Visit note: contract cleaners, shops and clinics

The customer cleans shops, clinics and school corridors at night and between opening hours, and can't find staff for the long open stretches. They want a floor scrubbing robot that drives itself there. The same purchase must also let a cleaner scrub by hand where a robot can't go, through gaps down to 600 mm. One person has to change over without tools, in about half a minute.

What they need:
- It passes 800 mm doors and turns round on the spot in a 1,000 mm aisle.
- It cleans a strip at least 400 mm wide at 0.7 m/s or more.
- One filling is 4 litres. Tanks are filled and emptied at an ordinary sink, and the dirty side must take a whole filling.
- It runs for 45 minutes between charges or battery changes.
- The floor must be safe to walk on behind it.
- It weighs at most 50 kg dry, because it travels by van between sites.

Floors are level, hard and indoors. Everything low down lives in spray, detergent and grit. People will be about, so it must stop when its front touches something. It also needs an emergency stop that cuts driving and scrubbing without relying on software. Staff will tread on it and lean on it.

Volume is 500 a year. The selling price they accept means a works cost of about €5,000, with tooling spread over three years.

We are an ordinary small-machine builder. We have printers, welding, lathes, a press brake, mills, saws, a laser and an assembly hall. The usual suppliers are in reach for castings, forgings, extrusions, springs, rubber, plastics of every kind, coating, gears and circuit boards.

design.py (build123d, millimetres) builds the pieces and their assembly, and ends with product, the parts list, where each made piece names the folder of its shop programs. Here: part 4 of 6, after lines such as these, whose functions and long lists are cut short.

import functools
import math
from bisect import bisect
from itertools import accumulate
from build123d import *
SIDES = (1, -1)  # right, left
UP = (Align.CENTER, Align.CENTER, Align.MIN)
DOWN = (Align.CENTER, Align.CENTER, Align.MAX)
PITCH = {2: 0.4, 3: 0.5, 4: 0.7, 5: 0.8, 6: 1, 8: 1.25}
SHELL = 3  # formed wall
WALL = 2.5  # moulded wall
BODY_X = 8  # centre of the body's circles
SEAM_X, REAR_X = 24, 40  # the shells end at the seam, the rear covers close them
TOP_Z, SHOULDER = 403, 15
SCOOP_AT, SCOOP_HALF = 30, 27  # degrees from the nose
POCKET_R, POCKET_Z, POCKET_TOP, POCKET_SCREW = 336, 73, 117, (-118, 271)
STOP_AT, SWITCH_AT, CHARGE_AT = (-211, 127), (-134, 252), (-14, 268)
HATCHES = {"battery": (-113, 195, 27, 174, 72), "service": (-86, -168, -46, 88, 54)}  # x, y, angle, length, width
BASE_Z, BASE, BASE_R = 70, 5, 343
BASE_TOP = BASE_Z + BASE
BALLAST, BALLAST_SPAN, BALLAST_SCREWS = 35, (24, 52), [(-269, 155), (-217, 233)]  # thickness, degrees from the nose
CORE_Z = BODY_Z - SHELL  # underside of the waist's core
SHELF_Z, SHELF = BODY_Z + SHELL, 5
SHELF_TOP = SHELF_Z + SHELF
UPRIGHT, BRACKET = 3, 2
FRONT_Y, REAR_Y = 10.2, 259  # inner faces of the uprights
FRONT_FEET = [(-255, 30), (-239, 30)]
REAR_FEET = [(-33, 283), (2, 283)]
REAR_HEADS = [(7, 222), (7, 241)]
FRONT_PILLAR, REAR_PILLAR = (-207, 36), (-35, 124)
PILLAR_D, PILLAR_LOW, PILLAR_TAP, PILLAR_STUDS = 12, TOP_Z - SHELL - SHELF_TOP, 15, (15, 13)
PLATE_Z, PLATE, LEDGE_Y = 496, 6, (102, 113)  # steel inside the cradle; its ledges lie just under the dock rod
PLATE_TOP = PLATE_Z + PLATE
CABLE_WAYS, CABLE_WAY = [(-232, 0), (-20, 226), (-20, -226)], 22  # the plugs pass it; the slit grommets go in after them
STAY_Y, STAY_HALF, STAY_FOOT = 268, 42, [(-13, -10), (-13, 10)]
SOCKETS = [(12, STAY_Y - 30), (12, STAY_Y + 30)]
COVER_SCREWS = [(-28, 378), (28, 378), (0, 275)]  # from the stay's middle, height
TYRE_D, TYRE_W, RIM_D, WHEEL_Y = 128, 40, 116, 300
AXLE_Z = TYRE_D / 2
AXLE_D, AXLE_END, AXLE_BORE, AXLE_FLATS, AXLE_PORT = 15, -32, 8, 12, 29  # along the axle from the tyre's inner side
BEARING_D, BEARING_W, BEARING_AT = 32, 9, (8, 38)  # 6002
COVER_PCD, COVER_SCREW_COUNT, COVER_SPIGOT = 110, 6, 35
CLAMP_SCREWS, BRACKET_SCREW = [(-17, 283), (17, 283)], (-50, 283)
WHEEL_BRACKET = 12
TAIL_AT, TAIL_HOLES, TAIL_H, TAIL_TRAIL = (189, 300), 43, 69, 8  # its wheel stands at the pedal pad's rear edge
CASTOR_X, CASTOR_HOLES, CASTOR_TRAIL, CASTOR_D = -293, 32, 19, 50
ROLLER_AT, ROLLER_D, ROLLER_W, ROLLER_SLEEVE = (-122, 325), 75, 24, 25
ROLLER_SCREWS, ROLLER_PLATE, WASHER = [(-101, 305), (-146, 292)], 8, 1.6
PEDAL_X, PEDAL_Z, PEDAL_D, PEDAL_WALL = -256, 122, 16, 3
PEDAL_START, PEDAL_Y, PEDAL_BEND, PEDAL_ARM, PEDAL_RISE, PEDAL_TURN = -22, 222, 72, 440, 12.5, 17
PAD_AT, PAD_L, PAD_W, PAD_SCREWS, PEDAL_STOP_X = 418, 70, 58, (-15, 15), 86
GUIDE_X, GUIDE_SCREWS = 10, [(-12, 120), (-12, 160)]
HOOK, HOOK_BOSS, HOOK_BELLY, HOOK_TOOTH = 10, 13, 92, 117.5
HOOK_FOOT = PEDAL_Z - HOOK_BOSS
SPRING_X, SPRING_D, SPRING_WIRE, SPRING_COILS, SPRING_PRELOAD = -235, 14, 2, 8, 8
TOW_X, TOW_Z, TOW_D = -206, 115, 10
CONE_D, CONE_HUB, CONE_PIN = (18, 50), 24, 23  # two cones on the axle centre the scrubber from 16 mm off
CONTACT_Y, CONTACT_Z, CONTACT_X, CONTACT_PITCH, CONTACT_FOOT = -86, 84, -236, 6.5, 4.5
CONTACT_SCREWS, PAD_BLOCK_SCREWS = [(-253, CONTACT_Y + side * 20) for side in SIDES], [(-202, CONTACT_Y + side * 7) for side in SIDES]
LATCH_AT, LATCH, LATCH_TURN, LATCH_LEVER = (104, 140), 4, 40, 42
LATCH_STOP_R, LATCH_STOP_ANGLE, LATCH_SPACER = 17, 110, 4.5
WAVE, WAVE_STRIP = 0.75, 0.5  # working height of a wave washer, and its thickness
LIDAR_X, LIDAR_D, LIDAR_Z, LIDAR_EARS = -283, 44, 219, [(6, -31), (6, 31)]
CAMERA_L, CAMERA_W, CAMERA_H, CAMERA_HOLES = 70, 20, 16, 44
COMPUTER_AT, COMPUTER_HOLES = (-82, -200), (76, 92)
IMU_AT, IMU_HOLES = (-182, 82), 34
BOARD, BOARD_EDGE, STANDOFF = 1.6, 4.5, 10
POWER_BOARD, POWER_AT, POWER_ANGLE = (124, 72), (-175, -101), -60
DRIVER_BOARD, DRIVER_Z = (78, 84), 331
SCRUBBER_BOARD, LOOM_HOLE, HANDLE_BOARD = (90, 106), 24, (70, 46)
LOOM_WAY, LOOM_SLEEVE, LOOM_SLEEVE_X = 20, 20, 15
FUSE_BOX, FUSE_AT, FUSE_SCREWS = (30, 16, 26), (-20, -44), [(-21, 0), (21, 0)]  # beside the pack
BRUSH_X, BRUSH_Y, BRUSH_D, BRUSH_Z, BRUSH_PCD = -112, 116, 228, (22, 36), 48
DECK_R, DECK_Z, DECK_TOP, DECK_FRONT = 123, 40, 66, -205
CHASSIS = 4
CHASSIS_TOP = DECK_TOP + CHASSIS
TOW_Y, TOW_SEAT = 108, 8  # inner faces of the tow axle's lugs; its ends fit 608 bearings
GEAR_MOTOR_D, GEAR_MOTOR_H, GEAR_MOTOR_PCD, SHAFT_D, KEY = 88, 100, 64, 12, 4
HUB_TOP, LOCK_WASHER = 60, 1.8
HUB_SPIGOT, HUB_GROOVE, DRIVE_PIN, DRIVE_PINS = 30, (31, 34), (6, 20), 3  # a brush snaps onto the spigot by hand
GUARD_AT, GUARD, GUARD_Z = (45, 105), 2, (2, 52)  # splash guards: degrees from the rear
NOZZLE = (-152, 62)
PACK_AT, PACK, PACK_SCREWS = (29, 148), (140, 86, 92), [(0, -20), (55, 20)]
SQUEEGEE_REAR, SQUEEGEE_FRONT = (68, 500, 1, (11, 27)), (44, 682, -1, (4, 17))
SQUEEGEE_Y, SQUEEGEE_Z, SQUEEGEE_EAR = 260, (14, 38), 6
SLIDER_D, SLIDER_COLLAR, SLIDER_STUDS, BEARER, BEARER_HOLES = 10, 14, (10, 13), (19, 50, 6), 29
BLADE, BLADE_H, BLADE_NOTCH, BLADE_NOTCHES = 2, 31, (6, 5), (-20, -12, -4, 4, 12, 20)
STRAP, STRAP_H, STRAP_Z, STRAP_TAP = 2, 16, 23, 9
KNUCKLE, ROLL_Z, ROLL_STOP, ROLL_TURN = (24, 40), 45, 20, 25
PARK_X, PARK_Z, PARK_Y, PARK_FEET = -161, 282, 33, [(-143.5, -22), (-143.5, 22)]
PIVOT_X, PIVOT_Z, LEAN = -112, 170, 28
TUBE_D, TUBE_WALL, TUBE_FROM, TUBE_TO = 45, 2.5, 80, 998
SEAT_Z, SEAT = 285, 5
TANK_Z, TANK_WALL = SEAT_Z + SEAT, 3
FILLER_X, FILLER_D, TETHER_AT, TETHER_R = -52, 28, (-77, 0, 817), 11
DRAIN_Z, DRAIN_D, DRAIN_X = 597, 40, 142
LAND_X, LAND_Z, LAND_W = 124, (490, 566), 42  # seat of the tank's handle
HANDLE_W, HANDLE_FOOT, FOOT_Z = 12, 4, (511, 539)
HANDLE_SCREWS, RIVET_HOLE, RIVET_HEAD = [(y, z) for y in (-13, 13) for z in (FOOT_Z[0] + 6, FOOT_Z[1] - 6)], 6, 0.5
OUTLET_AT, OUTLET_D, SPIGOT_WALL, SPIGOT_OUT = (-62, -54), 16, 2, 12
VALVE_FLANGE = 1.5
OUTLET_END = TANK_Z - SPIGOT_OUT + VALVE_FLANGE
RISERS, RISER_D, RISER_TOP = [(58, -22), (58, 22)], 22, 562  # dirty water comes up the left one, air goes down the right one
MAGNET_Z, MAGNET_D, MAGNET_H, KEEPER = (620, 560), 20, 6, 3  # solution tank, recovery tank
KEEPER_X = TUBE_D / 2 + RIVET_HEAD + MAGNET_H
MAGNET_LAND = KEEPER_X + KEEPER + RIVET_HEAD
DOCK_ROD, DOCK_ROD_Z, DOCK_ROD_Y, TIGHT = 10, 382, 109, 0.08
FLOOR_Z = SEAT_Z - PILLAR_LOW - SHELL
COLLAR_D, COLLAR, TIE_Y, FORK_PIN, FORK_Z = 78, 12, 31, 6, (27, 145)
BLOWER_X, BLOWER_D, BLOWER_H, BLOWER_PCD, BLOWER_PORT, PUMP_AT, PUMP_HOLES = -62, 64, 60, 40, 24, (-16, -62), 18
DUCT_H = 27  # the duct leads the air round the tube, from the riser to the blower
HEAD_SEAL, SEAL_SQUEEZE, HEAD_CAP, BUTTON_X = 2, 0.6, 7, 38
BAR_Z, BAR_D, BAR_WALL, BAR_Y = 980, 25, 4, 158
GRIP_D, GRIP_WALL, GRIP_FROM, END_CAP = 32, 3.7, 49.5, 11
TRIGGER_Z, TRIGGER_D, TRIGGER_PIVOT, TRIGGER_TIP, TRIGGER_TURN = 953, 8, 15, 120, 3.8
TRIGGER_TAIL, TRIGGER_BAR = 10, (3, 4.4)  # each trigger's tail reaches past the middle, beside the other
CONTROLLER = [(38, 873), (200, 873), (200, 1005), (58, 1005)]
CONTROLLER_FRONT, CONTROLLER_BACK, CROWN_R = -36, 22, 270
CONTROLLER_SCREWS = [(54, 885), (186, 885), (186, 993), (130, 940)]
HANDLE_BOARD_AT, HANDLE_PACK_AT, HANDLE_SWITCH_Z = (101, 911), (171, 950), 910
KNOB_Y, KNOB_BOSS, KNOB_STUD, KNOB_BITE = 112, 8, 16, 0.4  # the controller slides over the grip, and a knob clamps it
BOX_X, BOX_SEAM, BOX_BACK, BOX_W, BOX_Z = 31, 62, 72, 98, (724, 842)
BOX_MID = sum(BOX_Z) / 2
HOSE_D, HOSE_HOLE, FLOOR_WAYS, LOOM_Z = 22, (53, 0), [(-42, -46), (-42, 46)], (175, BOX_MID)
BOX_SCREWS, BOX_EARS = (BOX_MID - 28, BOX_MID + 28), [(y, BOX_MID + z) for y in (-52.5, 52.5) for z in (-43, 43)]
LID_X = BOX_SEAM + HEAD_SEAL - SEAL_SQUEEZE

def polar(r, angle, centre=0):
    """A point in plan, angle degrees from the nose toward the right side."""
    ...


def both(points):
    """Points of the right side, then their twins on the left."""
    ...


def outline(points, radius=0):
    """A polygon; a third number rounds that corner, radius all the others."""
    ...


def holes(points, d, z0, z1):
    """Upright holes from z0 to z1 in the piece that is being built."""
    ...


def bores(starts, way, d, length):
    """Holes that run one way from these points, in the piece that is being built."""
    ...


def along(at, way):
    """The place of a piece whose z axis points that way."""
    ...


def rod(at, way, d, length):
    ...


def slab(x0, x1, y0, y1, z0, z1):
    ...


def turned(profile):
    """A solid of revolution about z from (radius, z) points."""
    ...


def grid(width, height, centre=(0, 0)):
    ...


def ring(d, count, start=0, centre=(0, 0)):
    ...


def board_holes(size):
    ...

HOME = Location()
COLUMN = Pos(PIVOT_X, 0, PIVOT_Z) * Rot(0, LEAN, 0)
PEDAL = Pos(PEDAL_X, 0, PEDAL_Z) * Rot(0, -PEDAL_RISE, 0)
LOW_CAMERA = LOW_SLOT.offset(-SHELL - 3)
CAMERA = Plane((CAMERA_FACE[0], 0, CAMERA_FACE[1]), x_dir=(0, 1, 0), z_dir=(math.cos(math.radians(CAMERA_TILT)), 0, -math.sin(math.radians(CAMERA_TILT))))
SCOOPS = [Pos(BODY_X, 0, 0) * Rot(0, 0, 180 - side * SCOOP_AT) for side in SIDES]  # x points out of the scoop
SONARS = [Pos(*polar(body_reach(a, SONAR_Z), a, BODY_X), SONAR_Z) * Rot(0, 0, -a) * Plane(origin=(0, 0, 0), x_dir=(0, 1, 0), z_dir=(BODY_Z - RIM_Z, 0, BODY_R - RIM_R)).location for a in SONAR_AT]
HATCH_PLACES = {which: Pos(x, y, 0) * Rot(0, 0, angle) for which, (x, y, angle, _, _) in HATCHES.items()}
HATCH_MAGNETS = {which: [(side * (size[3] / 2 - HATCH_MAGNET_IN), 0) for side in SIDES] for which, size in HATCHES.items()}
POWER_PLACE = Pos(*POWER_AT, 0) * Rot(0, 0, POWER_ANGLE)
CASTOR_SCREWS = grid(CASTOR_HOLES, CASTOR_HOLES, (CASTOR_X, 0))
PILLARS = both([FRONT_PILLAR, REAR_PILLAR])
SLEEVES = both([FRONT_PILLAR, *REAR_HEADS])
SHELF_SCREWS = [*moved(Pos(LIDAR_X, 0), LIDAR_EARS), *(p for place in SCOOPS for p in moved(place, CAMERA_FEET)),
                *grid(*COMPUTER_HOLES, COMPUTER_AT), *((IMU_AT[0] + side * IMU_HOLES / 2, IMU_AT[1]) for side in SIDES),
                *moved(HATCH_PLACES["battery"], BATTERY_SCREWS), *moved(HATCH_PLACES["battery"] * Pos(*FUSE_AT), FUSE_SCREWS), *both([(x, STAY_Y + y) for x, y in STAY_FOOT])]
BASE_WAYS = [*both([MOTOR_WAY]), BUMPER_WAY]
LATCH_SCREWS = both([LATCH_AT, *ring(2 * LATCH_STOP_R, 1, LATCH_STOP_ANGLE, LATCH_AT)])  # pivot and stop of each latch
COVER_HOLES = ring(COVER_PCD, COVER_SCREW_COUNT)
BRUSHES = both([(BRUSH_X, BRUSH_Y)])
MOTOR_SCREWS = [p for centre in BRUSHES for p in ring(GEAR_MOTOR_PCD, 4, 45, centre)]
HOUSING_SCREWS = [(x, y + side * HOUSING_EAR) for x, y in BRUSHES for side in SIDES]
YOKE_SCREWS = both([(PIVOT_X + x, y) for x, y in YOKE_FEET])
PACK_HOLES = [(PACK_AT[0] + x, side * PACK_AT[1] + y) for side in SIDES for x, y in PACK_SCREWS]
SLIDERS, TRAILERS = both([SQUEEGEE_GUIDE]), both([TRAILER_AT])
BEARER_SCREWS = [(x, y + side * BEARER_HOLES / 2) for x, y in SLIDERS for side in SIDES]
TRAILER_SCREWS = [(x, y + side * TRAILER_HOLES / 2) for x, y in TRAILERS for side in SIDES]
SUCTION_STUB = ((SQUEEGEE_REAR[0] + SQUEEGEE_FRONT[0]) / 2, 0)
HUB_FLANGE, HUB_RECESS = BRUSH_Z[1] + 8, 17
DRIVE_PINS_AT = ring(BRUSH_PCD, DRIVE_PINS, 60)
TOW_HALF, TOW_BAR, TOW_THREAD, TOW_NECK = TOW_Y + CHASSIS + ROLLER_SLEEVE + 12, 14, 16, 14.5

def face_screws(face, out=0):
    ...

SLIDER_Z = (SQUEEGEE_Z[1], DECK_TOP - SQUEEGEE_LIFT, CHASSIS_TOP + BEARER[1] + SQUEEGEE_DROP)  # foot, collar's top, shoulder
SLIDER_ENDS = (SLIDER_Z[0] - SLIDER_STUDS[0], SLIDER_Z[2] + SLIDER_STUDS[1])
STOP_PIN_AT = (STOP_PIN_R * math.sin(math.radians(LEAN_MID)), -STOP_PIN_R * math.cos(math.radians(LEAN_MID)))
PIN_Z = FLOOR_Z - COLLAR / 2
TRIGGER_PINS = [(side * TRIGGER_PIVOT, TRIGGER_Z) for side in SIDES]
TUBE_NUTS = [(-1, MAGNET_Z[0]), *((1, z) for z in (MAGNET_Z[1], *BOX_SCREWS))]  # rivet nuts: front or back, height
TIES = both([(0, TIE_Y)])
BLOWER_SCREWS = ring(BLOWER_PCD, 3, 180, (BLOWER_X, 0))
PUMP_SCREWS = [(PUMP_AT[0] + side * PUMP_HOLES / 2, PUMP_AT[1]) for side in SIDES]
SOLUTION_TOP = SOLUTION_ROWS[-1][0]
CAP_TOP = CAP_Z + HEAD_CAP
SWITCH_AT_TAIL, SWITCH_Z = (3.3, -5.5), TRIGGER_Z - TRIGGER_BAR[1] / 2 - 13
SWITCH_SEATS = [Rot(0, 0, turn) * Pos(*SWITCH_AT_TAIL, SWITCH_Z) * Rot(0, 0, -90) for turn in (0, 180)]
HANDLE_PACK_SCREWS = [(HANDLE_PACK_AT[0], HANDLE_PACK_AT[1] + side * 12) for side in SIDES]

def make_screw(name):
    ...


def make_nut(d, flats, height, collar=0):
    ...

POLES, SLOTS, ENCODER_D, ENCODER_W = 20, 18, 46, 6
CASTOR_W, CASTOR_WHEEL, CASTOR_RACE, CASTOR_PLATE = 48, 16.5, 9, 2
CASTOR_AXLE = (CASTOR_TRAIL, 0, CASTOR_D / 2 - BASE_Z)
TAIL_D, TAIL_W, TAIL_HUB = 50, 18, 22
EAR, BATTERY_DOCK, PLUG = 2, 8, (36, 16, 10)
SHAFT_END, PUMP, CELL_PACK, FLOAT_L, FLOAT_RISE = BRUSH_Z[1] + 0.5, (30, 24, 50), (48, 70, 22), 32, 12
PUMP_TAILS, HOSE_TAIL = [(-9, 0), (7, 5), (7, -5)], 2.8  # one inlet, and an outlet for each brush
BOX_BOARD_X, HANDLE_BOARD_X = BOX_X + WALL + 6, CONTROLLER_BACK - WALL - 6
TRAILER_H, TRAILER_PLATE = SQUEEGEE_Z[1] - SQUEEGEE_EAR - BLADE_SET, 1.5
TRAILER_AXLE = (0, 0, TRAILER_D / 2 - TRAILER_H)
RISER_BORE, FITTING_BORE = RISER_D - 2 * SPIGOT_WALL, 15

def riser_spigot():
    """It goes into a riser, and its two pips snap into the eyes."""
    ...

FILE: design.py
def make_float_valve():
    """It sits on the air riser, and shuts it when the tank is full."""
    with BuildPart() as valve:
        add([rod((-RISER_BORE / 2 - 0.5, 0, FLOAT_RISE), (1, 0, 0), 2 * FLOAT_RISE - 0.4, FLOAT_L), rod((0, 0, 0), (0, 0, 1), RISER_BORE + 0.6, FLOAT_RISE), riser_spigot()])
        bores([(-FITTING_BORE / 2 - 0.5, 0, FLOAT_RISE)], (1, 0, 0), 2 * FLOAT_RISE - 4, FLOAT_L)
        holes([(0, 0)], FITTING_BORE, 0, FLOAT_RISE)
    return valve.part


def make_inlet_elbow():
    """It throws the dirty water at the wall, away from the float; its flap keeps it in when the column lies back."""
    with BuildPart() as elbow:
        with BuildLine() as way:
            FilletPolyline((0, 0, 0), (0, 0, 13), (*ring(40, 1, -60)[0], 13), radius=11)
        with BuildSketch():
            Circle(RISER_BORE / 2 + 1)
            Circle(FITTING_BORE / 2, mode=Mode.SUBTRACT)
        sweep(path=way.line)
        add(riser_spigot())
    return elbow.part


def make_check_valve():
    """The outlet is caught between its flange and its barb; it keeps the water in a tank that is lifted off."""
    r, length = OUTLET_D / 2 - SPIGOT_WALL, TANK_Z + TANK_WALL - OUTLET_END
    with BuildPart() as valve:
        add(turned([(2, -VALVE_FLANGE), (r + 1.5, -VALVE_FLANGE), (r + 1.5, 0), (r, 0), (r, length + 0.2), (r + 0.35, length + 0.2), (r - 0.5, length + 2.5), (2, length + 2.5)]))
    return valve.part


@functools.cache
def make_stud_disc(height, stud):
    """A pot magnet, or the plate that it holds."""
    with BuildPart() as disc:
        Cylinder(MAGNET_D / 2, height, align=UP)
        Cylinder(2, stud, align=DOWN)
    return disc.part


def make_nozzle():
    with BuildPart() as nozzle:
        add(turned([(0.8, -9), (2.6, -9), (3, -8), (3, 0), (3, 3), (HOSE_TAIL / 2, 3), (HOSE_TAIL / 2, 9), (0.8, 9)]))
        add(make_nut(4, 8, 3))
    return nozzle.part


MICROSWITCH, TERMINAL = (19.8, 6.4, 10.2), 3.5


def make_microswitch():
    with BuildPart() as case:
        Box(*MICROSWITCH, align=UP)
        add([slab(x - 0.25, x + 0.25, -1.4, 1.4, -TERMINAL, 0) for x in (-8, 0, 8)])
    return case.part


def make_microswitch_lever():
    high = TRIGGER_Z - TRIGGER_BAR[1] / 2 - SWITCH_Z
    with BuildPart() as lever:
        with BuildSketch(Plane.XZ):
            add(outline([(-9.5, MICROSWITCH[2]), (-8, MICROSWITCH[2]), (-4, high - 0.3), (5, high - 0.3), (5, high), (-4.1, high), (-8.1, MICROSWITCH[2] + 0.3), (-9.5, MICROSWITCH[2] + 0.3)]))
        extrude(amount=1.8, both=True)
    return lever.part


def make_keypad():
    with BuildPart() as keypad:
        with BuildSketch():
            RectangleRounded(50, 70, 5)
        extrude(amount=1)
        add([rod((*p, 1), (0, 0, 1), 14, 0.6) for p in grid(24, 32)])
    return keypad.part


def make_cell_pack():
    with BuildPart() as pack:
        Box(*CELL_PACK, align=UP)
        fillet(pack.edges().group_by(Axis.Z)[1] + pack.edges().group_by(Axis.Z)[2], 4)
        holes([(0, z - HANDLE_PACK_AT[1]) for _, z in HANDLE_PACK_SCREWS], 3, 0, 6)
    return pack.part


def make_rocker_switch():
    with BuildPart() as switch:
        add(turned([(0, -14), (7.5, -14), (7.5, -4.5), (8.5, -4.5), (8.5, -2.9), (7.5, -2.9), (7.5, 0), (8.5, 0), (8.5, 2, 0.8), (6, 2), (6, 4, 1), (0, 4)]))
    return switch.part


# ================================================================ where the copies stand; right before left

def on(places, *spots):
    return [place * spot for place in places for spot in spots]


def facing(points, z, way=1):
    """Places at a height that face up or down."""
    return [Pos(p[0], p[1], z) * Rot(0 if way > 0 else 180, 0, 0) for p in points]


def rearward(x, points, way=1):
    """Places on a cross plane that face the rear or the front; their own x runs to the right."""
    return [Plane((x, y, z), x_dir=(0, 1, 0), z_dir=(way, 0, 0)).location for y, z in points]


def outward(x, y, z):
    """A place on each side that faces outward."""
    return [Plane((x, side * y, z), x_dir=(1, 0, 0), z_dir=(0, side, 0)).location for side in SIDES]


def turned_over(z):
    """A flat piece as drawn for the right side, and face down about its middle for the left."""
    return [HOME, Pos(0, 0, 2 * z) * Rot(180, 0, 0)]


def in_column(places):
    return on([COLUMN], *places)


HUBS = outward(0, WHEEL_Y, AXLE_Z)
CASTOR = Pos(CASTOR_X, 0, BASE_Z) * Rot(0, 0, 180)
TAILS = facing(both([TAIL_AT]), BASE_TOP)
ROLLER_TOP = BASE_TOP + ROLLER_PLATE + ROLLER_SLEEVE
ROLLERS = facing(both([ROLLER_AT]), ROLLER_TOP - ROLLER_SLEEVE / 2)
TRANSPORT = outward(TOW_X, TOW_Y + CHASSIS + ROLLER_SLEEVE / 2, TOW_Z)
LATCH_Z = PLATE_TOP + LATCH_SPACER + WAVE + LATCH / 2
STAYS = facing(both([(0, STAY_Y)]), 0)
STOP = Pos(*STOP_AT, TOP_Z) * Rot(0, 0, -SCOOP_AT)
CAMERAS = [*on(SCOOPS, CAMERA.location), LOW_CAMERA.location]
BATTERY_PLACE = HATCH_PLACES["battery"] * Pos(0, 0, SHELF_TOP)
POWER = POWER_PLACE * Pos(0, 0, SHELF_Z + STANDOFF)
DRIVERS = rearward(SEAM_X - STANDOFF, [(side * STAY_Y, DRIVER_Z) for side in SIDES], -1)
SPINDLES = facing(BRUSHES, 0)
PACKS = facing(both([PACK_AT]), CHASSIS_TOP)
CHEEKS = [Pos(PIVOT_X, 0, 0) * Rot(0, 0, turn) for turn in (0, 180)]
BOX_BOARD = COLUMN * rearward(BOX_BOARD_X, [(0, BOX_MID)])[0]
KEY_BOARD = COLUMN * rearward(HANDLE_BOARD_X, [HANDLE_BOARD_AT], -1)[0]
SWITCHES = in_column(SWITCH_SEATS)
CONES = outward(TOW_X, TOW_NECK, TOW_Z)
TRAILER_FORKS = facing(TRAILERS, SQUEEGEE_Z[1] - SQUEEGEE_EAR)
KEYPAD_AT, ANTENNAS = (96, 925), (-35, -62)
DECK_UNDER, TOP_UNDER = DECK_TOP - SHELL, TOP_Z - SHELL

PLACES = {
    # hub motors
    **dict.fromkeys(["Wheel axle", "Stator carrier", "Stator", "Encoder reader", "Wheel rim", "Wheel cover", "Tyre", "Magnet ring", "Shaft seal"], HUBS),
    **dict.fromkeys(["Rim bearing cone", "Rim bearing cup"], on(HUBS, Pos(0, 0, BEARING_AT[0]))),
    **dict.fromkeys(["Cover bearing cone", "Cover bearing cup"], on(HUBS, Pos(0, 0, BEARING_AT[1]))),
    "Encoder ring": on(HUBS, Pos(0, 0, BEARING_AT[0] + BEARING_W - ENCODER_W)),
    "Lead seal": on(HUBS, Pos(0, 0, AXLE_END)),
    "O-ring": on(HUBS, Pos(0, 0, (COVER_SPIGOT + TYRE_W) / 2)),
    "Wheel cover screw": on(HUBS, *facing(COVER_HOLES, TYRE_W + 3)),
    # frame
    "Ballast": turned_over(BASE_Z - BALLAST / 2),
    "Ballast screw": facing(both(BALLAST_SCREWS), BASE_TOP),
    "Wheel bracket": turned_over(BASE_TOP + WHEEL_BRACKET / 2),
    "Wheel bracket screw": facing(both([BRACKET_SCREW]), BASE_Z, -1),
    "Axle clamp": [HOME, Rot(0, 0, 180)],
    "Clamp screw": facing(both(CLAMP_SCREWS), AXLE_Z - AXLE_FLATS / 2 - 9, -1),
    "Tail fork": TAILS,
    "Tail wheel": on(TAILS, along((TAIL_TRAIL, 0, TAIL_D / 2 - TAIL_H), (0, 1, 0))),
    "Tail screw": on(TAILS, *facing(grid(TAIL_HOLES, TAIL_HOLES), -2, -1)),
    **dict.fromkeys(["Castor mount", "Castor hood"], [CASTOR]),
    "Castor wheel": on([CASTOR], *outward(*CASTOR_AXLE)),
    "Castor screw": facing(CASTOR_SCREWS, BASE_Z - CASTOR_PLATE, -1),
    "Castor nut": facing(CASTOR_SCREWS, BASE_TOP + UPRIGHT),
    "Front upright screw": facing(both(FRONT_FEET), BASE_Z, -1),
    "Front upright nut": facing(both(FRONT_FEET), BASE_TOP + UPRIGHT),
    "Rear upright nut": facing(both(REAR_HEADS), CORE_Z - UPRIGHT, -1),
    "Rear upright screw": facing(both(REAR_FEET), BASE_TOP + WHEEL_BRACKET + UPRIGHT),
    "Roller bracket": turned_over(BASE_TOP + ROLLER_PLATE / 2),
    "Roller bracket screw": facing(both(ROLLER_SCREWS), BASE_Z, -1),
    **dict.fromkeys(["Roller tyre", "Roller sleeve"], ROLLERS),
    "Right roller core": ROLLERS[:1],
    "Left roller core": ROLLERS[1:],
    "Roller washer": facing(both([ROLLER_AT]), ROLLER_TOP),
    "Roller bolt": facing(both([ROLLER_AT]), ROLLER_TOP + WASHER),
    "Pocket screw": facing(both([POCKET_SCREW]), BASE_Z, -1),
    "Waist sleeve": facing(SLEEVES, CORE_Z),
    "Grommet": [*facing(CABLE_WAYS, SHELF_TOP), *facing(BASE_WAYS, BASE_TOP)],
    "Shelf bolt": facing(both(REAR_HEADS), SHELF_TOP),
    "Rear stay": STAYS,
    "Lower pillar": [*facing(PILLARS, SHELF_TOP), *in_column(facing(TIES, SEAT_Z, -1))],
    "Upper pillar": facing(PILLARS, TOP_Z),
    "Front pillar screw": facing(both([FRONT_PILLAR]), CORE_Z - UPRIGHT, -1),
    "Rear pillar screw": facing(both([REAR_PILLAR]), SHELF_Z, -1),
    "Cradle insert": facing(PILLARS, PLATE_TOP, -1),
    "Deck socket": facing(both(SOCKETS), TOP_Z),
    "Deck screw": facing(both(SOCKETS), TOP_Z + 2),
    "Deck nut": facing(both(SOCKETS), TOP_UNDER - BRACKET, -1),
    "Rear cover screw": on(STAYS, *rearward(REAR_X, COVER_SCREWS)),
    "Rear cover nut": on(STAYS, *rearward(SEAM_X - BRACKET, COVER_SCREWS, -1)),
    "Battery hatch": [HATCH_PLACES["battery"] * Pos(0, 0, TOP_UNDER)],
    "Service hatch": [HATCH_PLACES["service"] * Pos(0, 0, TOP_UNDER)],
    "Battery hatch frame": [HATCH_PLACES["battery"] * Pos(0, 0, TOP_UNDER - SHELL)],
    "Service hatch frame": [HATCH_PLACES["service"] * Pos(0, 0, TOP_UNDER - SHELL)],
    "Hatch magnet": [HATCH_PLACES[which] * spot for which in HATCHES for spot in facing(HATCH_MAGNETS[which], TOP_UNDER)],
    "Frame magnet": [HATCH_PLACES[which] * spot for which in HATCHES for spot in facing(HATCH_MAGNETS[which], TOP_UNDER - SHELL)],
    # dock
    "Pedal bush": outward(PEDAL_X, HOOK / 2 + 0.2, PEDAL_Z),
    "Pedal rod": [PEDAL],
    "Hook pin": [PEDAL * Pos(0, 0, -12)],
    "Hook spring": [Pos(SPRING_X, 0, BASE_TOP)],
    "Spring pilot": [*facing([(SPRING_X, 0)], BASE_TOP), *facing([(SPRING_X, 0)], HOOK_FOOT, -1)],
    "Guide screw": [along((x, REAR_Y - UPRIGHT, z), (0, -1, 0)) for x, z in GUIDE_SCREWS],
    "Guide nut": [along((x, REAR_Y + UPRIGHT, z), (0, 1, 0)) for x, z in GUIDE_SCREWS],
    "Pedal pad": [PEDAL * Pos(PAD_AT, PEDAL_Y, 0)],
    "Pad screw": on([PEDAL], *facing([(PAD_AT + x, PEDAL_Y) for x in PAD_SCREWS], -PEDAL_D / 2, -1)),
    "Tip latch": [facing([(LATCH_AT[0], side * LATCH_AT[1])], LATCH_Z, side)[0] for side in SIDES],
    "Latch screw": facing(LATCH_SCREWS, PLATE_TOP),
    "Latch nut": facing(LATCH_SCREWS, PLATE_Z, -1),
    "Latch spacer": facing(both([LATCH_AT]), PLATE_TOP),
    "Lower wave washer": facing(both([LATCH_AT]), PLATE_TOP + LATCH_SPACER),
    "Upper wave washer": facing(both([LATCH_AT]), LATCH_Z + LATCH / 2),
    "Contact screw": [*facing(CONTACT_SCREWS, BASE_TOP + 3), *facing(PAD_BLOCK_SCREWS, CHASSIS_TOP + CONTACT_FOOT)],
    # the carrier's electrics
    "Lidar": [Pos(LIDAR_X, 0, 0)],
    "Camera bracket": SCOOPS,
    "Depth camera": CAMERAS,
    "Camera screw": [place * spot for place, t in zip(CAMERAS, (BRACKET, BRACKET, UPRIGHT)) for spot in facing([(side * CAMERA_HOLES / 2, 0) for side in SIDES], -CAMERA_H - t, -1)],
    "Sonar": SONARS,
    "Computer": [Pos(*COMPUTER_AT, SHELF_TOP)],
    "Inertial unit": [Pos(*IMU_AT, SHELF_TOP)],
    "Antenna": [Pos(*polar(275, angle, BODY_X), TOP_UNDER) * Rot(0, 0, -angle) for angle in ANTENNAS],
    **dict.fromkeys(["Battery dock", "Battery"], [BATTERY_PLACE]),
    "Fuse box": [BATTERY_PLACE * Pos(*FUSE_AT)],
    "Shelf screw": facing(SHELF_SCREWS, SHELF_TOP + EAR),
    "Power board": [POWER],
    "Driver board": DRIVERS,
    "Standoff": [*on([POWER], *facing(board_holes(POWER_BOARD), -STANDOFF)), *on(DRIVERS, *facing(board_holes(DRIVER_BOARD), -STANDOFF))],
    "Board screw": [*on([POWER], *facing(board_holes(POWER_BOARD), BOARD)), *on(DRIVERS, *facing(board_holes(DRIVER_BOARD), BOARD))],
    **dict.fromkeys(["Stop button", "Stop button head", "Stop contacts"], [STOP]),
    "Stop button nut": [STOP * Pos(0, 0, -SHELL - 6)],
    "Main switch": [Pos(*SWITCH_AT, TOP_Z)],
    "Main switch nut": [Pos(*SWITCH_AT, TOP_UNDER - 3)],
    "Charge socket": [Pos(*CHARGE_AT, TOP_UNDER)],
    "Charge socket nut": [Pos(*CHARGE_AT, TOP_Z)],
    "Socket cap": [Pos(*CHARGE_AT, TOP_UNDER + 7)],
    # scrub deck
    **dict.fromkeys(["Gear motor", "Gear motor shaft", "Brush hub", "Brush disc", "Bristles"], SPINDLES),
    "Motor screw": facing(MOTOR_SCREWS, DECK_TOP, -1),
    "Hub washer": facing(BRUSHES, BRUSH_Z[1] - 1),
    "Hub lock washer": facing(BRUSHES, BRUSH_Z[1] - 1, -1),
    "Hub screw": facing(BRUSHES, BRUSH_Z[1] - 1 - LOCK_WASHER, -1),
    "Drive pin": on(SPINDLES, *facing(DRIVE_PINS_AT, HUB_FLANGE - DRIVE_PIN[1])),
    "Splash guard": [Pos(BRUSH_X + 1, side * (BRUSH_Y + 1), 0) * Rot(0, 0, 180 + side * sum(GUARD_AT) / 2) for side in SIDES],
    "Motor housing": facing(BRUSHES, CHASSIS_TOP),
    "Housing screw": facing(HOUSING_SCREWS, DECK_UNDER, -1),
    "Nozzle": facing(both([NOZZLE]), CHASSIS_TOP),
    **dict.fromkeys(["Pack dock", "Scrubber pack"], PACKS),
    "Pack dock screw": facing(PACK_HOLES, DECK_TOP, -1),
    "Tow axle": outward(TOW_X, 0, TOW_Z)[:1],
    "Dock cone": CONES,
    "Cone pin": on(CONES, along((-CONE_HUB / 2, 0, CONE_PIN), (1, 0, 0))),
    **dict.fromkeys(["Transport tyre", "Transport core", "Transport sleeve"], TRANSPORT),
    "Tow axle nut": on(TRANSPORT, Pos(0, 0, ROLLER_SLEEVE / 2)),
    "Yoke cheek": CHEEKS,
    "Yoke screw": facing(YOKE_SCREWS + PARK_FEET, DECK_TOP, -1),
    # squeegee
    "Rod bearing": facing(SLIDERS, CHASSIS_TOP),
    "Rod bearing screw": facing(BEARER_SCREWS, CHASSIS_TOP + BEARER[2]),
    "Suction stub": facing([SUCTION_STUB], 0),
    "Squeegee rod": facing(SLIDERS, 0),
    "Squeegee spring": facing(SLIDERS, SQUEEGEE_Z[1]),
    "Squeegee nut": facing(SLIDERS, SLIDER_Z[2]),
    "Strap screw": [*face_screws(SQUEEGEE_REAR, BLADE + STRAP), *face_screws(SQUEEGEE_FRONT, BLADE + STRAP)],
    "Trailer fork": TRAILER_FORKS,
    "Trailer wheel": on(TRAILER_FORKS, along(TRAILER_AXLE, (0, 1, 0))),
    "Trailer screw": facing(TRAILER_SCREWS, SQUEEGEE_Z[1] - SQUEEGEE_EAR - TRAILER_PLATE, -1),
    # column
    **dict.fromkeys(["Knuckle", "Column fork", "Column tube", "Column collar", "Suction housing", "Tank seat", "Air duct", "Solution tank", "Recovery tank", "Tank bung",
                     "Control box", "Head", "Head seal", "Head cap", "Switch holder", "Controller front", "Controller back"], [COLUMN]),
    "Pitch pin": [COLUMN * along((0, -25, 0), (0, 1, 0))],
    "Lean stop pin": [COLUMN * along((STOP_PIN_AT[0], -25, STOP_PIN_AT[1]), (0, 1, 0))],
    "Roll pin": in_column(rearward(-20, [(0, ROLL_Z)])),
    "Fork pin": in_column(rearward(-30, [(0, PIN_Z)])),
    "Seat screw": in_column(facing(TIES, TANK_Z)),
    "Blower": [COLUMN * Pos(BLOWER_X, 0, SEAT_Z - DUCT_H)],
    "Pump": [COLUMN * Pos(*PUMP_AT, SEAT_Z)],
    "Blower screw": in_column(facing(BLOWER_SCREWS, TANK_Z)),
    "Pump screw": in_column(facing(PUMP_SCREWS, TANK_Z)),
    "Tank outlet": [COLUMN * Pos(*OUTLET_AT)],
    "Check valve": [COLUMN * Pos(*OUTLET_AT, OUTLET_END)],
    "Outlet socket": [COLUMN * Pos(*OUTLET_AT, TANK_Z)],
    **dict.fromkeys(["Tank riser", "Riser socket"], in_column(facing(RISERS, 0))),
    "Float valve": [COLUMN * Pos(*RISERS[1], RISER_TOP)],
    "Inlet elbow": [COLUMN * Pos(*RISERS[0], RISER_TOP)],
    "Loom sleeve": in_column([rearward(way * LOOM_SLEEVE_X, [(0, z)], way)[0] for way, z in zip((-1, 1), LOOM_Z)]),
    "Tube nut": in_column([rearward(way * TUBE_D / 2, [(0, z)], way)[0] for way, z in TUBE_NUTS]),
    "Tank magnet": in_column([rearward(way * (TUBE_D / 2 + RIVET_HEAD), [(0, z)], way)[0] for way, z in TUBE_NUTS[:2]]),
    "Keeper": in_column([rearward(way * (KEEPER_X + KEEPER), [(0, z)], -way)[0] for way, z in TUBE_NUTS[:2]]),
    "Keeper nut": in_column([rearward(way * MAGNET_LAND, [(0, z)], -way)[0] for way, z in TUBE_NUTS[:2]]),
    "Filler cap": [COLUMN * Pos(FILLER_X, 0, SOLUTION_TOP)],
    "Drain cap": in_column(rearward(DRAIN_X, [(0, DRAIN_Z)])),
    "Rivet nut": in_column(rearward(LAND_X + 0.1, HANDLE_SCREWS)),
    "Tank handle": [COLUMN * Pos(RIVET_HEAD + 0.1, 0, 0)],
    "Tank handle screw": in_column(rearward(LAND_X + RIVET_HEAD + 0.1 + HANDLE_FOOT, HANDLE_SCREWS)),
    "Dock rod": in_column(outward(0, 0, DOCK_ROD_Z)[:1]),
    "Box screw": in_column(rearward(BOX_X + WALL, [(0, z) for z in BOX_SCREWS])),
    "Scrubber board": [BOX_BOARD],
    "Small board screw": [*on([BOX_BOARD], *facing(board_holes(SCRUBBER_BOARD), BOARD)), *on([KEY_BOARD], *facing(board_holes(HANDLE_BOARD), BOARD))],
    "Box seal": in_column(rearward(LID_X - HEAD_SEAL, [(0, BOX_MID)])),
    "Control box lid": [COLUMN * Pos(LID_X - BOX_SEAM, 0, 0)],
    "Lid screw": in_column(rearward(LID_X + 4, BOX_EARS)),
    # head and handle controller
    "Handlebar": [COLUMN * Pos(0, 0, BAR_Z) * Rot(90, 0, 0)],
    "Handlebar pin": in_column(rearward(-TUBE_D / 2, [(0, BAR_Z)])),
    "Grip": in_column(outward(0, 0, BAR_Z)),
    "Grip cap": in_column(outward(0, BAR_Y, BAR_Z)),
    "Trigger": on([COLUMN * Pos(0, 0, TRIGGER_Z)], HOME, Rot(0, 0, 180)),
    "Trigger pin": in_column(rearward(-18, TRIGGER_PINS)),
    **dict.fromkeys(["Microswitch", "Microswitch lever"], SWITCHES),
    "Cap screw": [COLUMN * Pos(0, 0, CAP_TOP)],
    "Head button": [COLUMN * Pos(BUTTON_X, 0, CAP_TOP)],
    "Head button nut": [COLUMN * Pos(BUTTON_X, 0, CAP_TOP - WALL - 2)],
    "Handle board": [KEY_BOARD],
    "Keypad": in_column(rearward(CONTROLLER_BACK, [KEYPAD_AT])),
    "Cell pack": in_column(rearward(CONTROLLER_BACK, [HANDLE_PACK_AT])),
    "Cell pack screw": in_column(rearward(CONTROLLER_BACK - WALL, HANDLE_PACK_SCREWS, -1)),
    "Controller switch": in_column(outward(0, CONTROLLER[1][0], HANDLE_SWITCH_Z)[:1]),
    "Controller screw": in_column(rearward(CONTROLLER_BACK, CONTROLLER_SCREWS)),
    "Knob insert": in_column(rearward(CONTROLLER_BACK - WALL, [(KNOB_Y, BAR_Z)], -1)),
    "Controller knob": in_column(rearward(GRIP_D / 2 - KNOB_BITE + KNOB_STUD, [(KNOB_Y, BAR_Z)])),
}

SCREWS = {  # those in metal threads are set with medium thread locker
    "Wheel cover screw": "ISO7380 M3x8", "Wheel bracket screw": "ISO7380 M6x16", "Clamp screw": "ISO4762 M6x35", "Tail screw": "ISO7380 M6x12", "Castor screw": "ISO7380 M4x12",
    "Front upright screw": "ISO7380 M5x12", "Rear upright screw": "ISO7380 M6x12", "Roller bracket screw": "ISO7380 M5x12", "Roller bolt": "ISO7380 M8x35", "Pocket screw": "TAPPING 3.5x16",
    "Shelf bolt": "ISO7380 M6x20", "Front pillar screw": "ISO4762 M6x25", "Rear pillar screw": "ISO4762 M6x16", "Deck screw": "ISO7380 M4x10", "Rear cover screw": "ISO7380 M4x22",
    "Spring pilot": "ISO4762 M4x5", "Guide screw": "ISO7380 M5x10", "Pad screw": "TAPPING 3.5x25", "Camera screw": "ISO7045 M3x6", "Shelf screw": "ISO7380 M4x6", "Board screw": "ISO7045 M3x6",
    "Motor screw": "ISO7380 M5x12", "Hub screw": "ISO4762 M5x12", "Contact screw": "ISO7380 M4x8", "Housing screw": "TAPPING 3.5x16", "Pack dock screw": "ISO7380 M4x10",
    "Rod bearing screw": "ISO4762 M4x10", "Yoke screw": "ISO7380 M5x10", "Seat screw": "ISO10642 M6x16", "Blower screw": "ISO10642 M4x40", "Pump screw": "ISO10642 M4x12",
    "Tank handle screw": "ISO7380 M4x16", "Box screw": "ISO7380 M4x22", "Small board screw": "TAPPING 2.9x8", "Lid screw": "TAPPING 3.5x13", "Cap screw": "ISO7380 M4x30",
    "Cell pack screw": "ISO7045 M3x6", "Controller screw": "TAPPING 3.5x38", "Trailer screw": "ISO7380 M4x8", "Ballast screw": "ISO7380 M6x16",
}


def places_of(name):
    """A piece that isn't listed is drawn where it stands."""
    return PLACES.get(name, [HOME])


def copies(name, piece=None):
    piece = piece or make_screw(SCREWS[name])
    return [place * piece for place in places_of(name)]


# ================================================================ pieces, joins and order

def made(names, material, finish, **words):
    return {name: {"folder": name.lower().replace(" ", "_"), "material": material, "finish": finish, **words} for name in names.split(", ")}


def unit(bought, material, finish, grams, *threads, **words):
    return {"bought": bought, "material": material, "finish": finish, "grams": grams, **({"threads": list(threads)} if threads else {}), **words}


def thread(d, z0, z1, at=(0, 0), male=False, pitch=None):
    return {"male": male, "d": d, "pitch": pitch or PITCH[d], "from": [*at, z0], "to": [*at, z1]}


def every(*names):
    """All copies of these pieces; a name with a number is that one copy."""
    return [copy for name in names for copy in ([name] if name[-1].isdigit() else [f"{name}-{k + 1}" for k in range(len(places_of(name)))])]


def some(name, first, last):
    return [f"{name}-{k}" for k in range(first, last + 1)]

def side_of(k, *names):
    """The right (0) or left (1) copies of pieces that both sides have."""
    return [copy for name in names for copy in every(name)[k * len(every(name)) // 2:][:len(every(name)) // 2]]


def pairs(a, b, kind):
    """Joins copies of a to copies of b in turn, several to one where there are more."""
    first, second = every(a), every(b)
    return [[copy, second[k * len(second) // len(first)], kind] for k, copy in enumerate(first)]


def point(place, *p):
    return [round(v, 3) for v in (place * Pos(*p)).position] if p else [round(v, 3) for v in place.position]


def way_of(place, *v):
    return [round(b - a, 5) for a, b in zip(place.position, (place * Pos(*v)).position)]


def put(names, way=None, travel=60):
    names = [names] if isinstance(names, str) else names
    step = {"put": [copy for name in names for copy in ([name] if name[0] == "@" else every(name))]}
    return step if way is None else {**step, "from": list(way), "travel": travel}


def group(name, *steps):
    return {"group": name, "steps": list(steps)}


WHITE, BLACK, DARK, BLUE, YELLOW, GREY = "#f4f4f4 plastic", "black plastic", "#4a4a4c plastic", "#19b0d8 plastic", "#e3cc12 plastic", "#a2a2a4 plastic"
SHEET, BAR, STEEL, STAINLESS = "aluminium 5052-H32", "aluminium 6061-T6", "mild steel S235", "stainless steel 304"
CASTOR_UNIT, TAIL_UNIT = "swivel castor with two 50 mm wheels, on a plate, 40 kg", "rigid castor with a 50 mm polyamide wheel, black, 120 kg"
ROLLER_UNIT = "skate wheel 75 x 24 with two 608 bearings and spacer"
HUB_MOTOR = "frameless outer-rotor torque motor 104 x 24, bore 64, 24 V 120 W, 4 N m, Hall sensors"
ENCODER = "magnetic encoder ring and reader 46, bore 40, 4096 steps"
STOP_UNIT = "emergency stop button 22 mm, 40 mm flat head, twist release, 2 NC"
MAIN_SWITCH, HEAD_BUTTON = "panel push button 19 mm, latching, 24 V 5 A", "panel push button 12 mm, latching, 2 A"
CHARGE_UNIT = "charging socket, 12 mm panel, 3 pins, 5 A"
BATTERY_UNIT = "lithium-ion pack 25.2 V 9 Ah with protection board and thermistor, latching dock"
PACK_UNIT = "lithium-ion pack 25.2 V 8.8 Ah with protection board and thermistor, latching dock"
GEAR_MOTOR = "planetary gear motor 88 mm, 24 V 150 W, 350 rpm, 3 N m, keyed 12 mm shaft"
BRUSH_UNIT, SWITCH_UNIT = "snap-on disc brush 228 with a water rim, polypropylene bristles", "subminiature microswitch with leaf lever, 20 x 10, 5 A"
TRAILER_UNIT, CONTACT_UNIT = "rigid castor with a 25 mm polyurethane wheel, stainless, 10 kg", "docking contact pair, four sprung plungers and four gilt strips, 30 V 2 A"
PILLAR_THREADS = [[thread(6, 0, PILLAR_TAP), thread(6, length + spigot + 1.6, length + stud, male=True)] for length, stud, spigot in zip((PILLAR_LOW, PLATE_Z - TOP_Z), PILLAR_STUDS, (SHELL, 0))]

PIECES = {
    **made("Skirt, Body, Top deck, Cradle, Right rear cover, Left rear cover, Bay liner, Right roller pocket, Left roller pocket, Battery hatch, Service hatch, Battery hatch frame, "
           "Service hatch frame, Scrub deck, Motor housing, Head, Head cap, Controller front, Controller back", "ABS", WHITE),
    **made("Light strip", "PC", GREY),
    **made("Deck socket, Pedal bush, Latch spacer, Dock cone", "acetal (POM)", WHITE),
    **made("Camera bracket", SHEET, "aluminium"),
    **made("Base plate, Shelf, Right front upright, Left front upright, Right rear upright, Left rear upright, Rear stay, Low camera bracket, Roller bracket, Pedal guide, Ballast", STEEL, "zinc steel"),
    **made("Cradle plate, Tip latch, Hook, Dock rod, Deck chassis, Yoke cheek, Park fork, Rear strap, Front strap", STAINLESS, "stainless steel"),
    **made("Tow axle", "stainless steel 303", "stainless steel", threads=[thread(8, side * TOW_HALF, side * (TOW_HALF - TOW_THREAD), male=True) for side in SIDES]),
    **made("Squeegee rod", "stainless steel 303", "stainless steel", threads=[thread(6, end, shoulder + way * 1.6, male=True) for end, shoulder, way in zip(SLIDER_ENDS, SLIDER_Z[::2], (-1, 1))]),
    **made("Squeegee bar", BAR, "black paint", threads=[thread(6, SQUEEGEE_Z[1], SLIDER_ENDS[0] - 2, at) for at in SLIDERS]),
    **made("Lower pillar", BAR, "aluminium", threads=PILLAR_THREADS[0]),
    **made("Upper pillar", BAR, "aluminium", threads=PILLAR_THREADS[1]),
    **made("Column collar", BAR, "aluminium", threads=[thread(6, FLOOR_Z, FLOOR_Z - COLLAR, at) for at in TIES]),
    **made("Wheel axle", "stainless steel 303", "stainless steel"),
    **made("Stator carrier, Brush hub, Knuckle, Column fork, Handlebar, Pedal rod, Suction stub", BAR, "aluminium"),
    **made("Column tube", BAR, "#dcdcde paint"),
    **made("Wheel rim, Axle clamp, Wheel bracket", BAR, "black paint"),
    **made("Wheel cover", BAR, "#6f7384 paint"),
    **made("Tyre", "rubber NBR", "#4d4126 rubber"),
    **made("Hook spring, Squeegee spring", STAINLESS, "stainless steel"),
    **made("Pedal pad", "PA6", YELLOW),
    **made("Suction housing, Tank seat, Air duct", "ABS", DARK),
    **made("Rear blade, Front blade", "rubber NBR", "#4a4a4c rubber"),
    **made("Head seal, Box seal", "foam", "#4a4a4c rubber"),
    **made("Riser socket, Outlet socket, Loom sleeve, Tank bung", "rubber EPDM", "black rubber"),
    **made("Solution tank, Recovery tank, Tank outlet, Tank riser", "HDPE", WHITE),
    **made("Filler cap", "rubber EPDM", "#8a8a8c rubber"),
    **made("Drain cap", "rubber EPDM", YELLOW),
    **made("Grip", "rubber EPDM", "#6a6a6c rubber"),
    **made("Grip cap", "rubber EPDM", BLUE),
    **made("Trigger", "PA12", BLUE),
    **made("Switch holder", "PA12", BLACK),
    **made("Tank handle, Control box, Control box lid", "ABS", "#2c2c2e plastic"),
    **made("Power board, Driver board, Scrubber board, Handle board", "FR4", "green plastic"),
    **{name: {"bought": screw, "finish": "stainless steel"} for name, screw in SCREWS.items()},
    **{name: {"bought": bought} for name, bought in {
        "Rim bearing cone": "BEARING 6002", "Rim bearing cup": "BEARING 6002", "Cover bearing cone": "BEARING 6002", "Cover bearing cup": "BEARING 6002", "O-ring": "ORING 101x1.5",
        "Tow axle nut": "ISO7040 M8", "Cradle insert": "INSERT M6x8", "Knob insert": "INSERT M6x8", "Squeegee nut": "DIN466 M6",
        "Drive pin": "ISO2338 6x20", "Hatch magnet": "MAGNET 5x1.5", "Frame magnet": "MAGNET 5x3", "Lower wave washer": "DIN137 M6", "Upper wave washer": "DIN137 M6",
        **dict.fromkeys(["Castor nut", "Deck nut", "Rear cover nut"], "CLINCH M4"), **dict.fromkeys(["Front upright nut", "Guide nut"], "CLINCH M5"), "Rear upright nut": "CLINCH M6",
        "Roller washer": "ISO7089 M8", "Latch nut": "ISO4035 M5", "Standoff": "STANDOFF M3x10", "Pitch pin": "ISO2338 10x50", "Roll pin": "ISO2338 10x40", "Fork pin": "ISO2338 6x60"}.items()},
    "Keeper": unit("counter plate for a pot magnet, 20 x 3 with M4 stud, magnetic stainless steel", "stainless steel 430", "stainless steel", 8.5, thread(4, 0, -12, male=True)),
    "Tank magnet": unit("neodymium pot magnet 20 x 6 with M4 stud, 140 N", "steel", "nickel", 15, thread(4, 0, -10, male=True)),
    **dict.fromkeys(["Rivet nut", "Keeper nut"], unit("blind rivet nut M4, closed end, reduced head, stainless A2", STAINLESS, "stainless steel", 1.6, thread(4, -5.5, -13.5))),
    "Tube nut": unit("blind rivet nut M4, reduced head, sheet 0.5-3, steel", "zinc steel", "zinc steel", 1.1, thread(4, -5.5, -10)),
    "Check valve": unit("snap-in check valve cartridge 12 x 17.5 with lip seal, opens at 0.1 bar", "acetal", WHITE, 2),
    "Float valve": unit("float shut-off with screen, for a 22 mm pipe", "PP", DARK, 6),
    "Inlet elbow": unit("snap-in inlet elbow with non-return flap, for a 22 mm pipe", "PP", DARK, 4),
    "Lead seal": unit("rubber sealing bush, 8 long, for an 8 mm bore and a 6 mm cable", "rubber EPDM", "black rubber", 0.3),
    "Stator": unit(HUB_MOTOR, "electrical steel and copper", "copper", 720),
    "Magnet ring": unit(HUB_MOTOR, "steel and neodymium", "nickel", 245),
    "Encoder ring": unit(ENCODER, "steel", "blackened steel", 16),
    "Encoder reader": unit(ENCODER, "PBT", BLACK, 2),
    "Shaft seal": unit("rotary shaft seal 15 x 26 x 7, type A, nbr", "rubber", "black rubber", 5.5),
    "Castor mount": unit(CASTOR_UNIT, "zinc steel", "zinc steel", 55.6),
    "Castor hood": unit(CASTOR_UNIT, "pa6", DARK, 27.6),
    "Castor wheel": unit(CASTOR_UNIT, "pa6", "#6a6a6c plastic", 17.3),
    "Tail fork": unit(TAIL_UNIT, "steel", "black paint", 101),
    "Tail wheel": unit(TAIL_UNIT, "pa6", BLACK, 28),
    **dict.fromkeys(["Roller tyre", "Transport tyre"], unit(ROLLER_UNIT, "polyurethane", "#c4c4c6 plastic", 58)),
    **dict.fromkeys(["Right roller core", "Transport core"], unit(ROLLER_UNIT, "pa6", "#2a8fc8 plastic", 40)),
    "Left roller core": unit(ROLLER_UNIT, "pa6", GREY, 40),
    **dict.fromkeys(["Roller sleeve", "Transport sleeve"], unit(ROLLER_UNIT, "steel", "steel", 14)),
    "Bumper": unit("self-adhesive safety contact edge with 8k2 end resistor, 910 long", "rubber EPDM", "#8c8c8e rubber", 300),
    "LED tape": unit("self-adhesive side-emitting LED tape 12 V 5 W, blue", "silicone", "clear", 12),
    "Waist sleeve": unit("aluminium round spacer M6 x 6, plain, outside 10", "aluminium", "aluminium", 0.8),
    **dict.fromkeys(["Hook pin", "Cone pin"], unit("slotted spring pin ISO 8752 3 x 24, heavy duty, 6.32 kN", "spring steel", "oiled spring steel", 0.8, flexible=True)),
    "Lean stop pin": unit("hardened dowel pin 5 m6 x 50, ISO 8734, stainless C1", "stainless steel 420, hardened to 50 HRC", "ground steel", 7.6),
    "Handlebar pin": unit("slotted spring pin ISO 8752 4 x 45", "spring steel", "oiled spring steel", 2.7, flexible=True),
    "Trigger pin": unit("slotted spring pin ISO 8752 3 x 36", "spring steel", "oiled spring steel", 1.2, flexible=True),
    "Latch screw": unit("shoulder screw 6 x 10, M5, ISO 7379, stainless", STAINLESS, "stainless steel", 5.9, thread(5, 0, -9.5, male=True)),
    "Hub washer": unit("large or penny washer ISO7093 M5, 15 x 1, zinc steel", "steel", "zinc steel", 1.2),
    "Hub lock washer": unit("wedge-locking washer pair M5, 9 x 1.8", "steel", "zinc steel", 0.6),
    "Grommet": unit("slit push-in rubber grommet for a 22 mm hole, 22 x 19", "rubber EPDM", "black rubber", 1.2),
    "Strap screw": unit("knurled thumb screw M4 x 10, with collar, head 16 x 9.5", STAINLESS, "stainless steel", 8.5, thread(4, 0, -10, male=True)),
    "Controller knob": unit("star knob 32, M6x16 stud, DIN 6336", "pa6", BLACK, 16, thread(6, 0, -KNOB_STUD, male=True)),
    "Rod bearing": unit("flanged linear plain bearing for a 10 mm shaft, long, dry-running polymer liner", "aluminium", "aluminium", 32),
    "Trailer fork": unit(TRAILER_UNIT, STAINLESS, "stainless steel", 16),
    "Trailer wheel": unit(TRAILER_UNIT, "polyurethane", GREY, 7),
    "Splash guard": unit("splash skirt, rubber strip 50 x 2, 130 long", "rubber EPDM", "#4a4a4c rubber", 15),
    "Dock contacts": unit(CONTACT_UNIT, "PBT", BLACK, 12),
    "Dock pads": unit(CONTACT_UNIT, "PBT", BLACK, 18),
    "Fuse box": unit("covered holder with a 30 A blade fuse, 58 V", "pa6", BLACK, 20),
    "Socket cap": unit("push-in rubber cap for a 12 mm charging socket", "rubber EPDM", WHITE, 0.5),
    "Lidar": unit("2D time-of-flight lidar, 50 m, 5 V 2 W, USB", "PC", BLACK, 140),
    "Depth camera": unit("time-of-flight depth camera, 5 V 2.5 W, USB", "PC", BLACK, 38, *(thread(3, -CAMERA_H, 6 - CAMERA_H, (side * CAMERA_HOLES / 2, 0)) for side in SIDES)),
    "Sonar": unit("twin ultrasonic range sensor, sealed, 5 V 0.1 W", "ABS", WHITE, 9),
    "Computer": unit("fanless navigation computer with Wi-Fi and 4G, 12 V 15 W", "aluminium", "blackened steel", 420),
    "Inertial unit": unit("inertial measuring unit, 5 V 0.2 W, USB", "aluminium", "aluminium", 16),
    "Antenna": unit("self-adhesive flat antenna for Wi-Fi and 4G", "PET", BLACK, 2),
    "Battery": unit(BATTERY_UNIT, "ABS", DARK, 1400),
    "Battery dock": unit(BATTERY_UNIT, "ABS", BLACK, 70),
    "Stop button": unit(STOP_UNIT, "pa6", "#8e1c24 plastic", 14, thread(22, 0, -13, male=True, pitch=1.5)),
    "Stop button head": unit(STOP_UNIT, "pa6", "#a0222a plastic", 12),
    "Stop button nut": unit(STOP_UNIT, "pa6", BLACK, 2, thread(22, 0, 6, pitch=1.5)),
    "Stop contacts": unit(STOP_UNIT, "pa6", BLACK, 24),
    "Main switch": unit(MAIN_SWITCH, STAINLESS, "stainless steel", 25, thread(19, 0, -12, male=True, pitch=1)),
    "Main switch nut": unit(MAIN_SWITCH, "brass", "nickel", 4, thread(19, 0, 3, pitch=1)),
    "Head button": unit(HEAD_BUTTON, STAINLESS, "stainless steel", 8, thread(12, 0, -12, male=True, pitch=0.75)),
    "Head button nut": unit(HEAD_BUTTON, "brass", "nickel", 1, thread(12, 0, 2, pitch=0.75)),
    "Charge socket": unit(CHARGE_UNIT, "zinc", "nickel", 6, thread(12, 0, 7, male=True, pitch=1)),
    "Charge socket nut": unit(CHARGE_UNIT, "brass", "nickel", 1, thread(12, 0, 2, pitch=1)),
    "Gear motor": unit(GEAR_MOTOR, "steel", "blackened steel", 1900, *(thread(5, CHASSIS_TOP, CHASSIS_TOP + 12, at) for at in ring(GEAR_MOTOR_PCD, 4, 45))),
    "Gear motor shaft": unit(GEAR_MOTOR, "steel", "steel", 66, thread(5, SHAFT_END, SHAFT_END + 13)),
    "Brush disc": unit(BRUSH_UNIT, "PP", DARK, 330),
    "Bristles": unit(BRUSH_UNIT, "PP", BLUE, 110),
    "Nozzle": unit("water nozzle M6 for 4 mm hose", "brass", "nickel", 3.5, thread(6, 0, -8, male=True)),
    "Pack dock": unit(PACK_UNIT, "ABS", BLACK, 90, *(thread(4, 0, BATTERY_DOCK, at) for at in PACK_SCREWS)),
    "Scrubber pack": unit(PACK_UNIT, "ABS", DARK, 1450),
    "Blower": unit("brushless wet suction blower with its driver and inlet gasket, 24 V 120 W", "aluminium", BLACK, 380, *(thread(4, 0, -10, at) for at in ring(BLOWER_PCD, 3, 180))),
    "Pump": unit("diaphragm water pump with two outlets, 24 V 4 W", "PBT", BLACK, 70, *(thread(4, 0, -8, (side * PUMP_HOLES / 2, 0)) for side in SIDES)),
    "Microswitch": unit(SWITCH_UNIT, "PBT", BLACK, 1.6),
    "Microswitch lever": unit(SWITCH_UNIT, "stainless spring steel 301", "stainless steel", 0.15, flexible=True),
    "Keypad": unit("self-adhesive membrane keypad, 4 keys", "PET", GREY, 5),
    "Cell pack": unit("lithium-ion pack 3.7 V 3 Ah with protection board, thermistor and USB charging port", "ABS", "#2c2c2e plastic", 75,
                      *(thread(3, 0, 6, (0, z - HANDLE_PACK_AT[1])) for _, z in HANDLE_PACK_SCREWS)),
    "Controller switch": unit("round rocker switch 15 mm, 3 A", "pa6", BLACK, 3),
}

JOINS = [
    *pairs("Stator carrier", "Wheel axle", "press"), *pairs("Stator", "Stator carrier", "glue"), *pairs("Encoder reader", "Stator carrier", "glue"),
    *pairs("Rim bearing cone", "Wheel axle", "glue"), *pairs("Cover bearing cone", "Wheel axle", "glue"), *pairs("Rim bearing cup", "Wheel rim", "press"),
    *pairs("Cover bearing cup", "Wheel cover", "press"), *pairs("Shaft seal", "Wheel rim", "press"), *pairs("Magnet ring", "Wheel rim", "glue"),
    *pairs("Encoder ring", "Wheel rim", "glue"), *pairs("Lead seal", "Wheel axle", "press"), *pairs("Tyre", "Wheel rim", "glue"),
    ["Pedal bush-1", "Right front upright-1", "press"], ["Pedal bush-2", "Left front upright-1", "press"], *pairs("Hook pin", "Hook", "press"), *pairs("Hook pin", "Pedal rod", "press"),
    *pairs("Right roller pocket", "Skirt", "glue"), *pairs("Left roller pocket", "Skirt", "glue"), *pairs("Bumper", "Skirt", "glue"),
    *pairs("Bay liner", "Body", "glue"), *pairs("Bay liner", "Skirt", "glue"), *pairs("Sonar", "Body", "glue"),
    *(join for name in ("Light strip", "LED tape", "Antenna", "Battery hatch frame", "Service hatch frame") for join in pairs(name, "Top deck", "glue")),
    *([f"Hatch magnet-{k + 1}", f"{('Battery', 'Service')[k // 2]} hatch-1", "glue"] for k in range(4)),
    *([f"Frame magnet-{k + 1}", f"{('Battery', 'Service')[k // 2]} hatch frame-1", "glue"] for k in range(4)), *pairs("Hatch magnet", "Frame magnet", "magnet"),
    *([f"Grommet-{k + 1}", ("Shelf-1", "Base plate-1")[k // 3], "press"] for k in range(6)),
    *pairs("Cradle insert", "Cradle", "press"), *pairs("Knob insert", "Controller back", "press"),  # they are melted in with a hot tool
    *pairs("Castor nut", "Low camera bracket", "press"), *pairs("Deck nut", "Rear stay", "press"), *pairs("Rear cover nut", "Rear stay", "press"), *pairs("Guide nut", "Right rear upright", "press"),
    *([nut, f"{side} {end} upright-1", "press"] for k, side in enumerate(("Right", "Left")) for end in ("front", "rear") for nut in side_of(k, f"{end.title()} upright nut")),
    *([f"Standoff-{k + 1}", ("Shelf-1", "Rear stay-1", "Rear stay-2")[k // 4], "press"] for k in range(12)),
    *pairs("Suction stub", "Squeegee bar", "glue"), *pairs("Splash guard", "Scrub deck", "glue"), *pairs("Drive pin", "Brush hub", "press"), *pairs("Brush disc", "Brush hub", "snap"),
    *pairs("Cone pin", "Tow axle", "press"), *pairs("Cone pin", "Dock cone", "press"), *pairs("Socket cap", "Charge socket", "press"),
    *pairs("Pitch pin", "Knuckle", "press"), *pairs("Lean stop pin", "Knuckle", "press"), *pairs("Roll pin", "Column fork", "press"), *pairs("Fork pin", "Column fork", "press"),
    *pairs("Dock rod", "Column tube", "press"), *pairs("Tank outlet", "Solution tank", "weld"),
    *pairs("Tank riser", "Tank bung", "press"), *pairs("Tank bung", "Recovery tank", "press"), *pairs("Loom sleeve", "Column tube", "press"), *pairs("Box seal", "Control box lid", "glue"),
    ["Keeper nut-1", "Solution tank-1", "crimp"], ["Keeper nut-2", "Recovery tank-1", "crimp"], *pairs("Tube nut", "Column tube", "crimp"), *pairs("Keeper", "Tank magnet", "magnet"),
    *(join for name in ("Air duct", "Riser socket", "Outlet socket") for join in pairs(name, "Tank seat", "glue")), *pairs("Check valve", "Tank outlet", "snap"), ["Float valve-1", "Tank riser-2", "snap"],
    ["Inlet elbow-1", "Tank riser-1", "snap"], *pairs("Rivet nut", "Recovery tank", "crimp"),
    *pairs("Filler cap", "Solution tank", "press"), *pairs("Drain cap", "Recovery tank", "press"),  # rubber caps that a hand pulls off
    *pairs("Microswitch", "Switch holder", "glue"), *pairs("Handlebar pin", "Column tube", "press"), *pairs("Trigger pin", "Column tube", "press"),
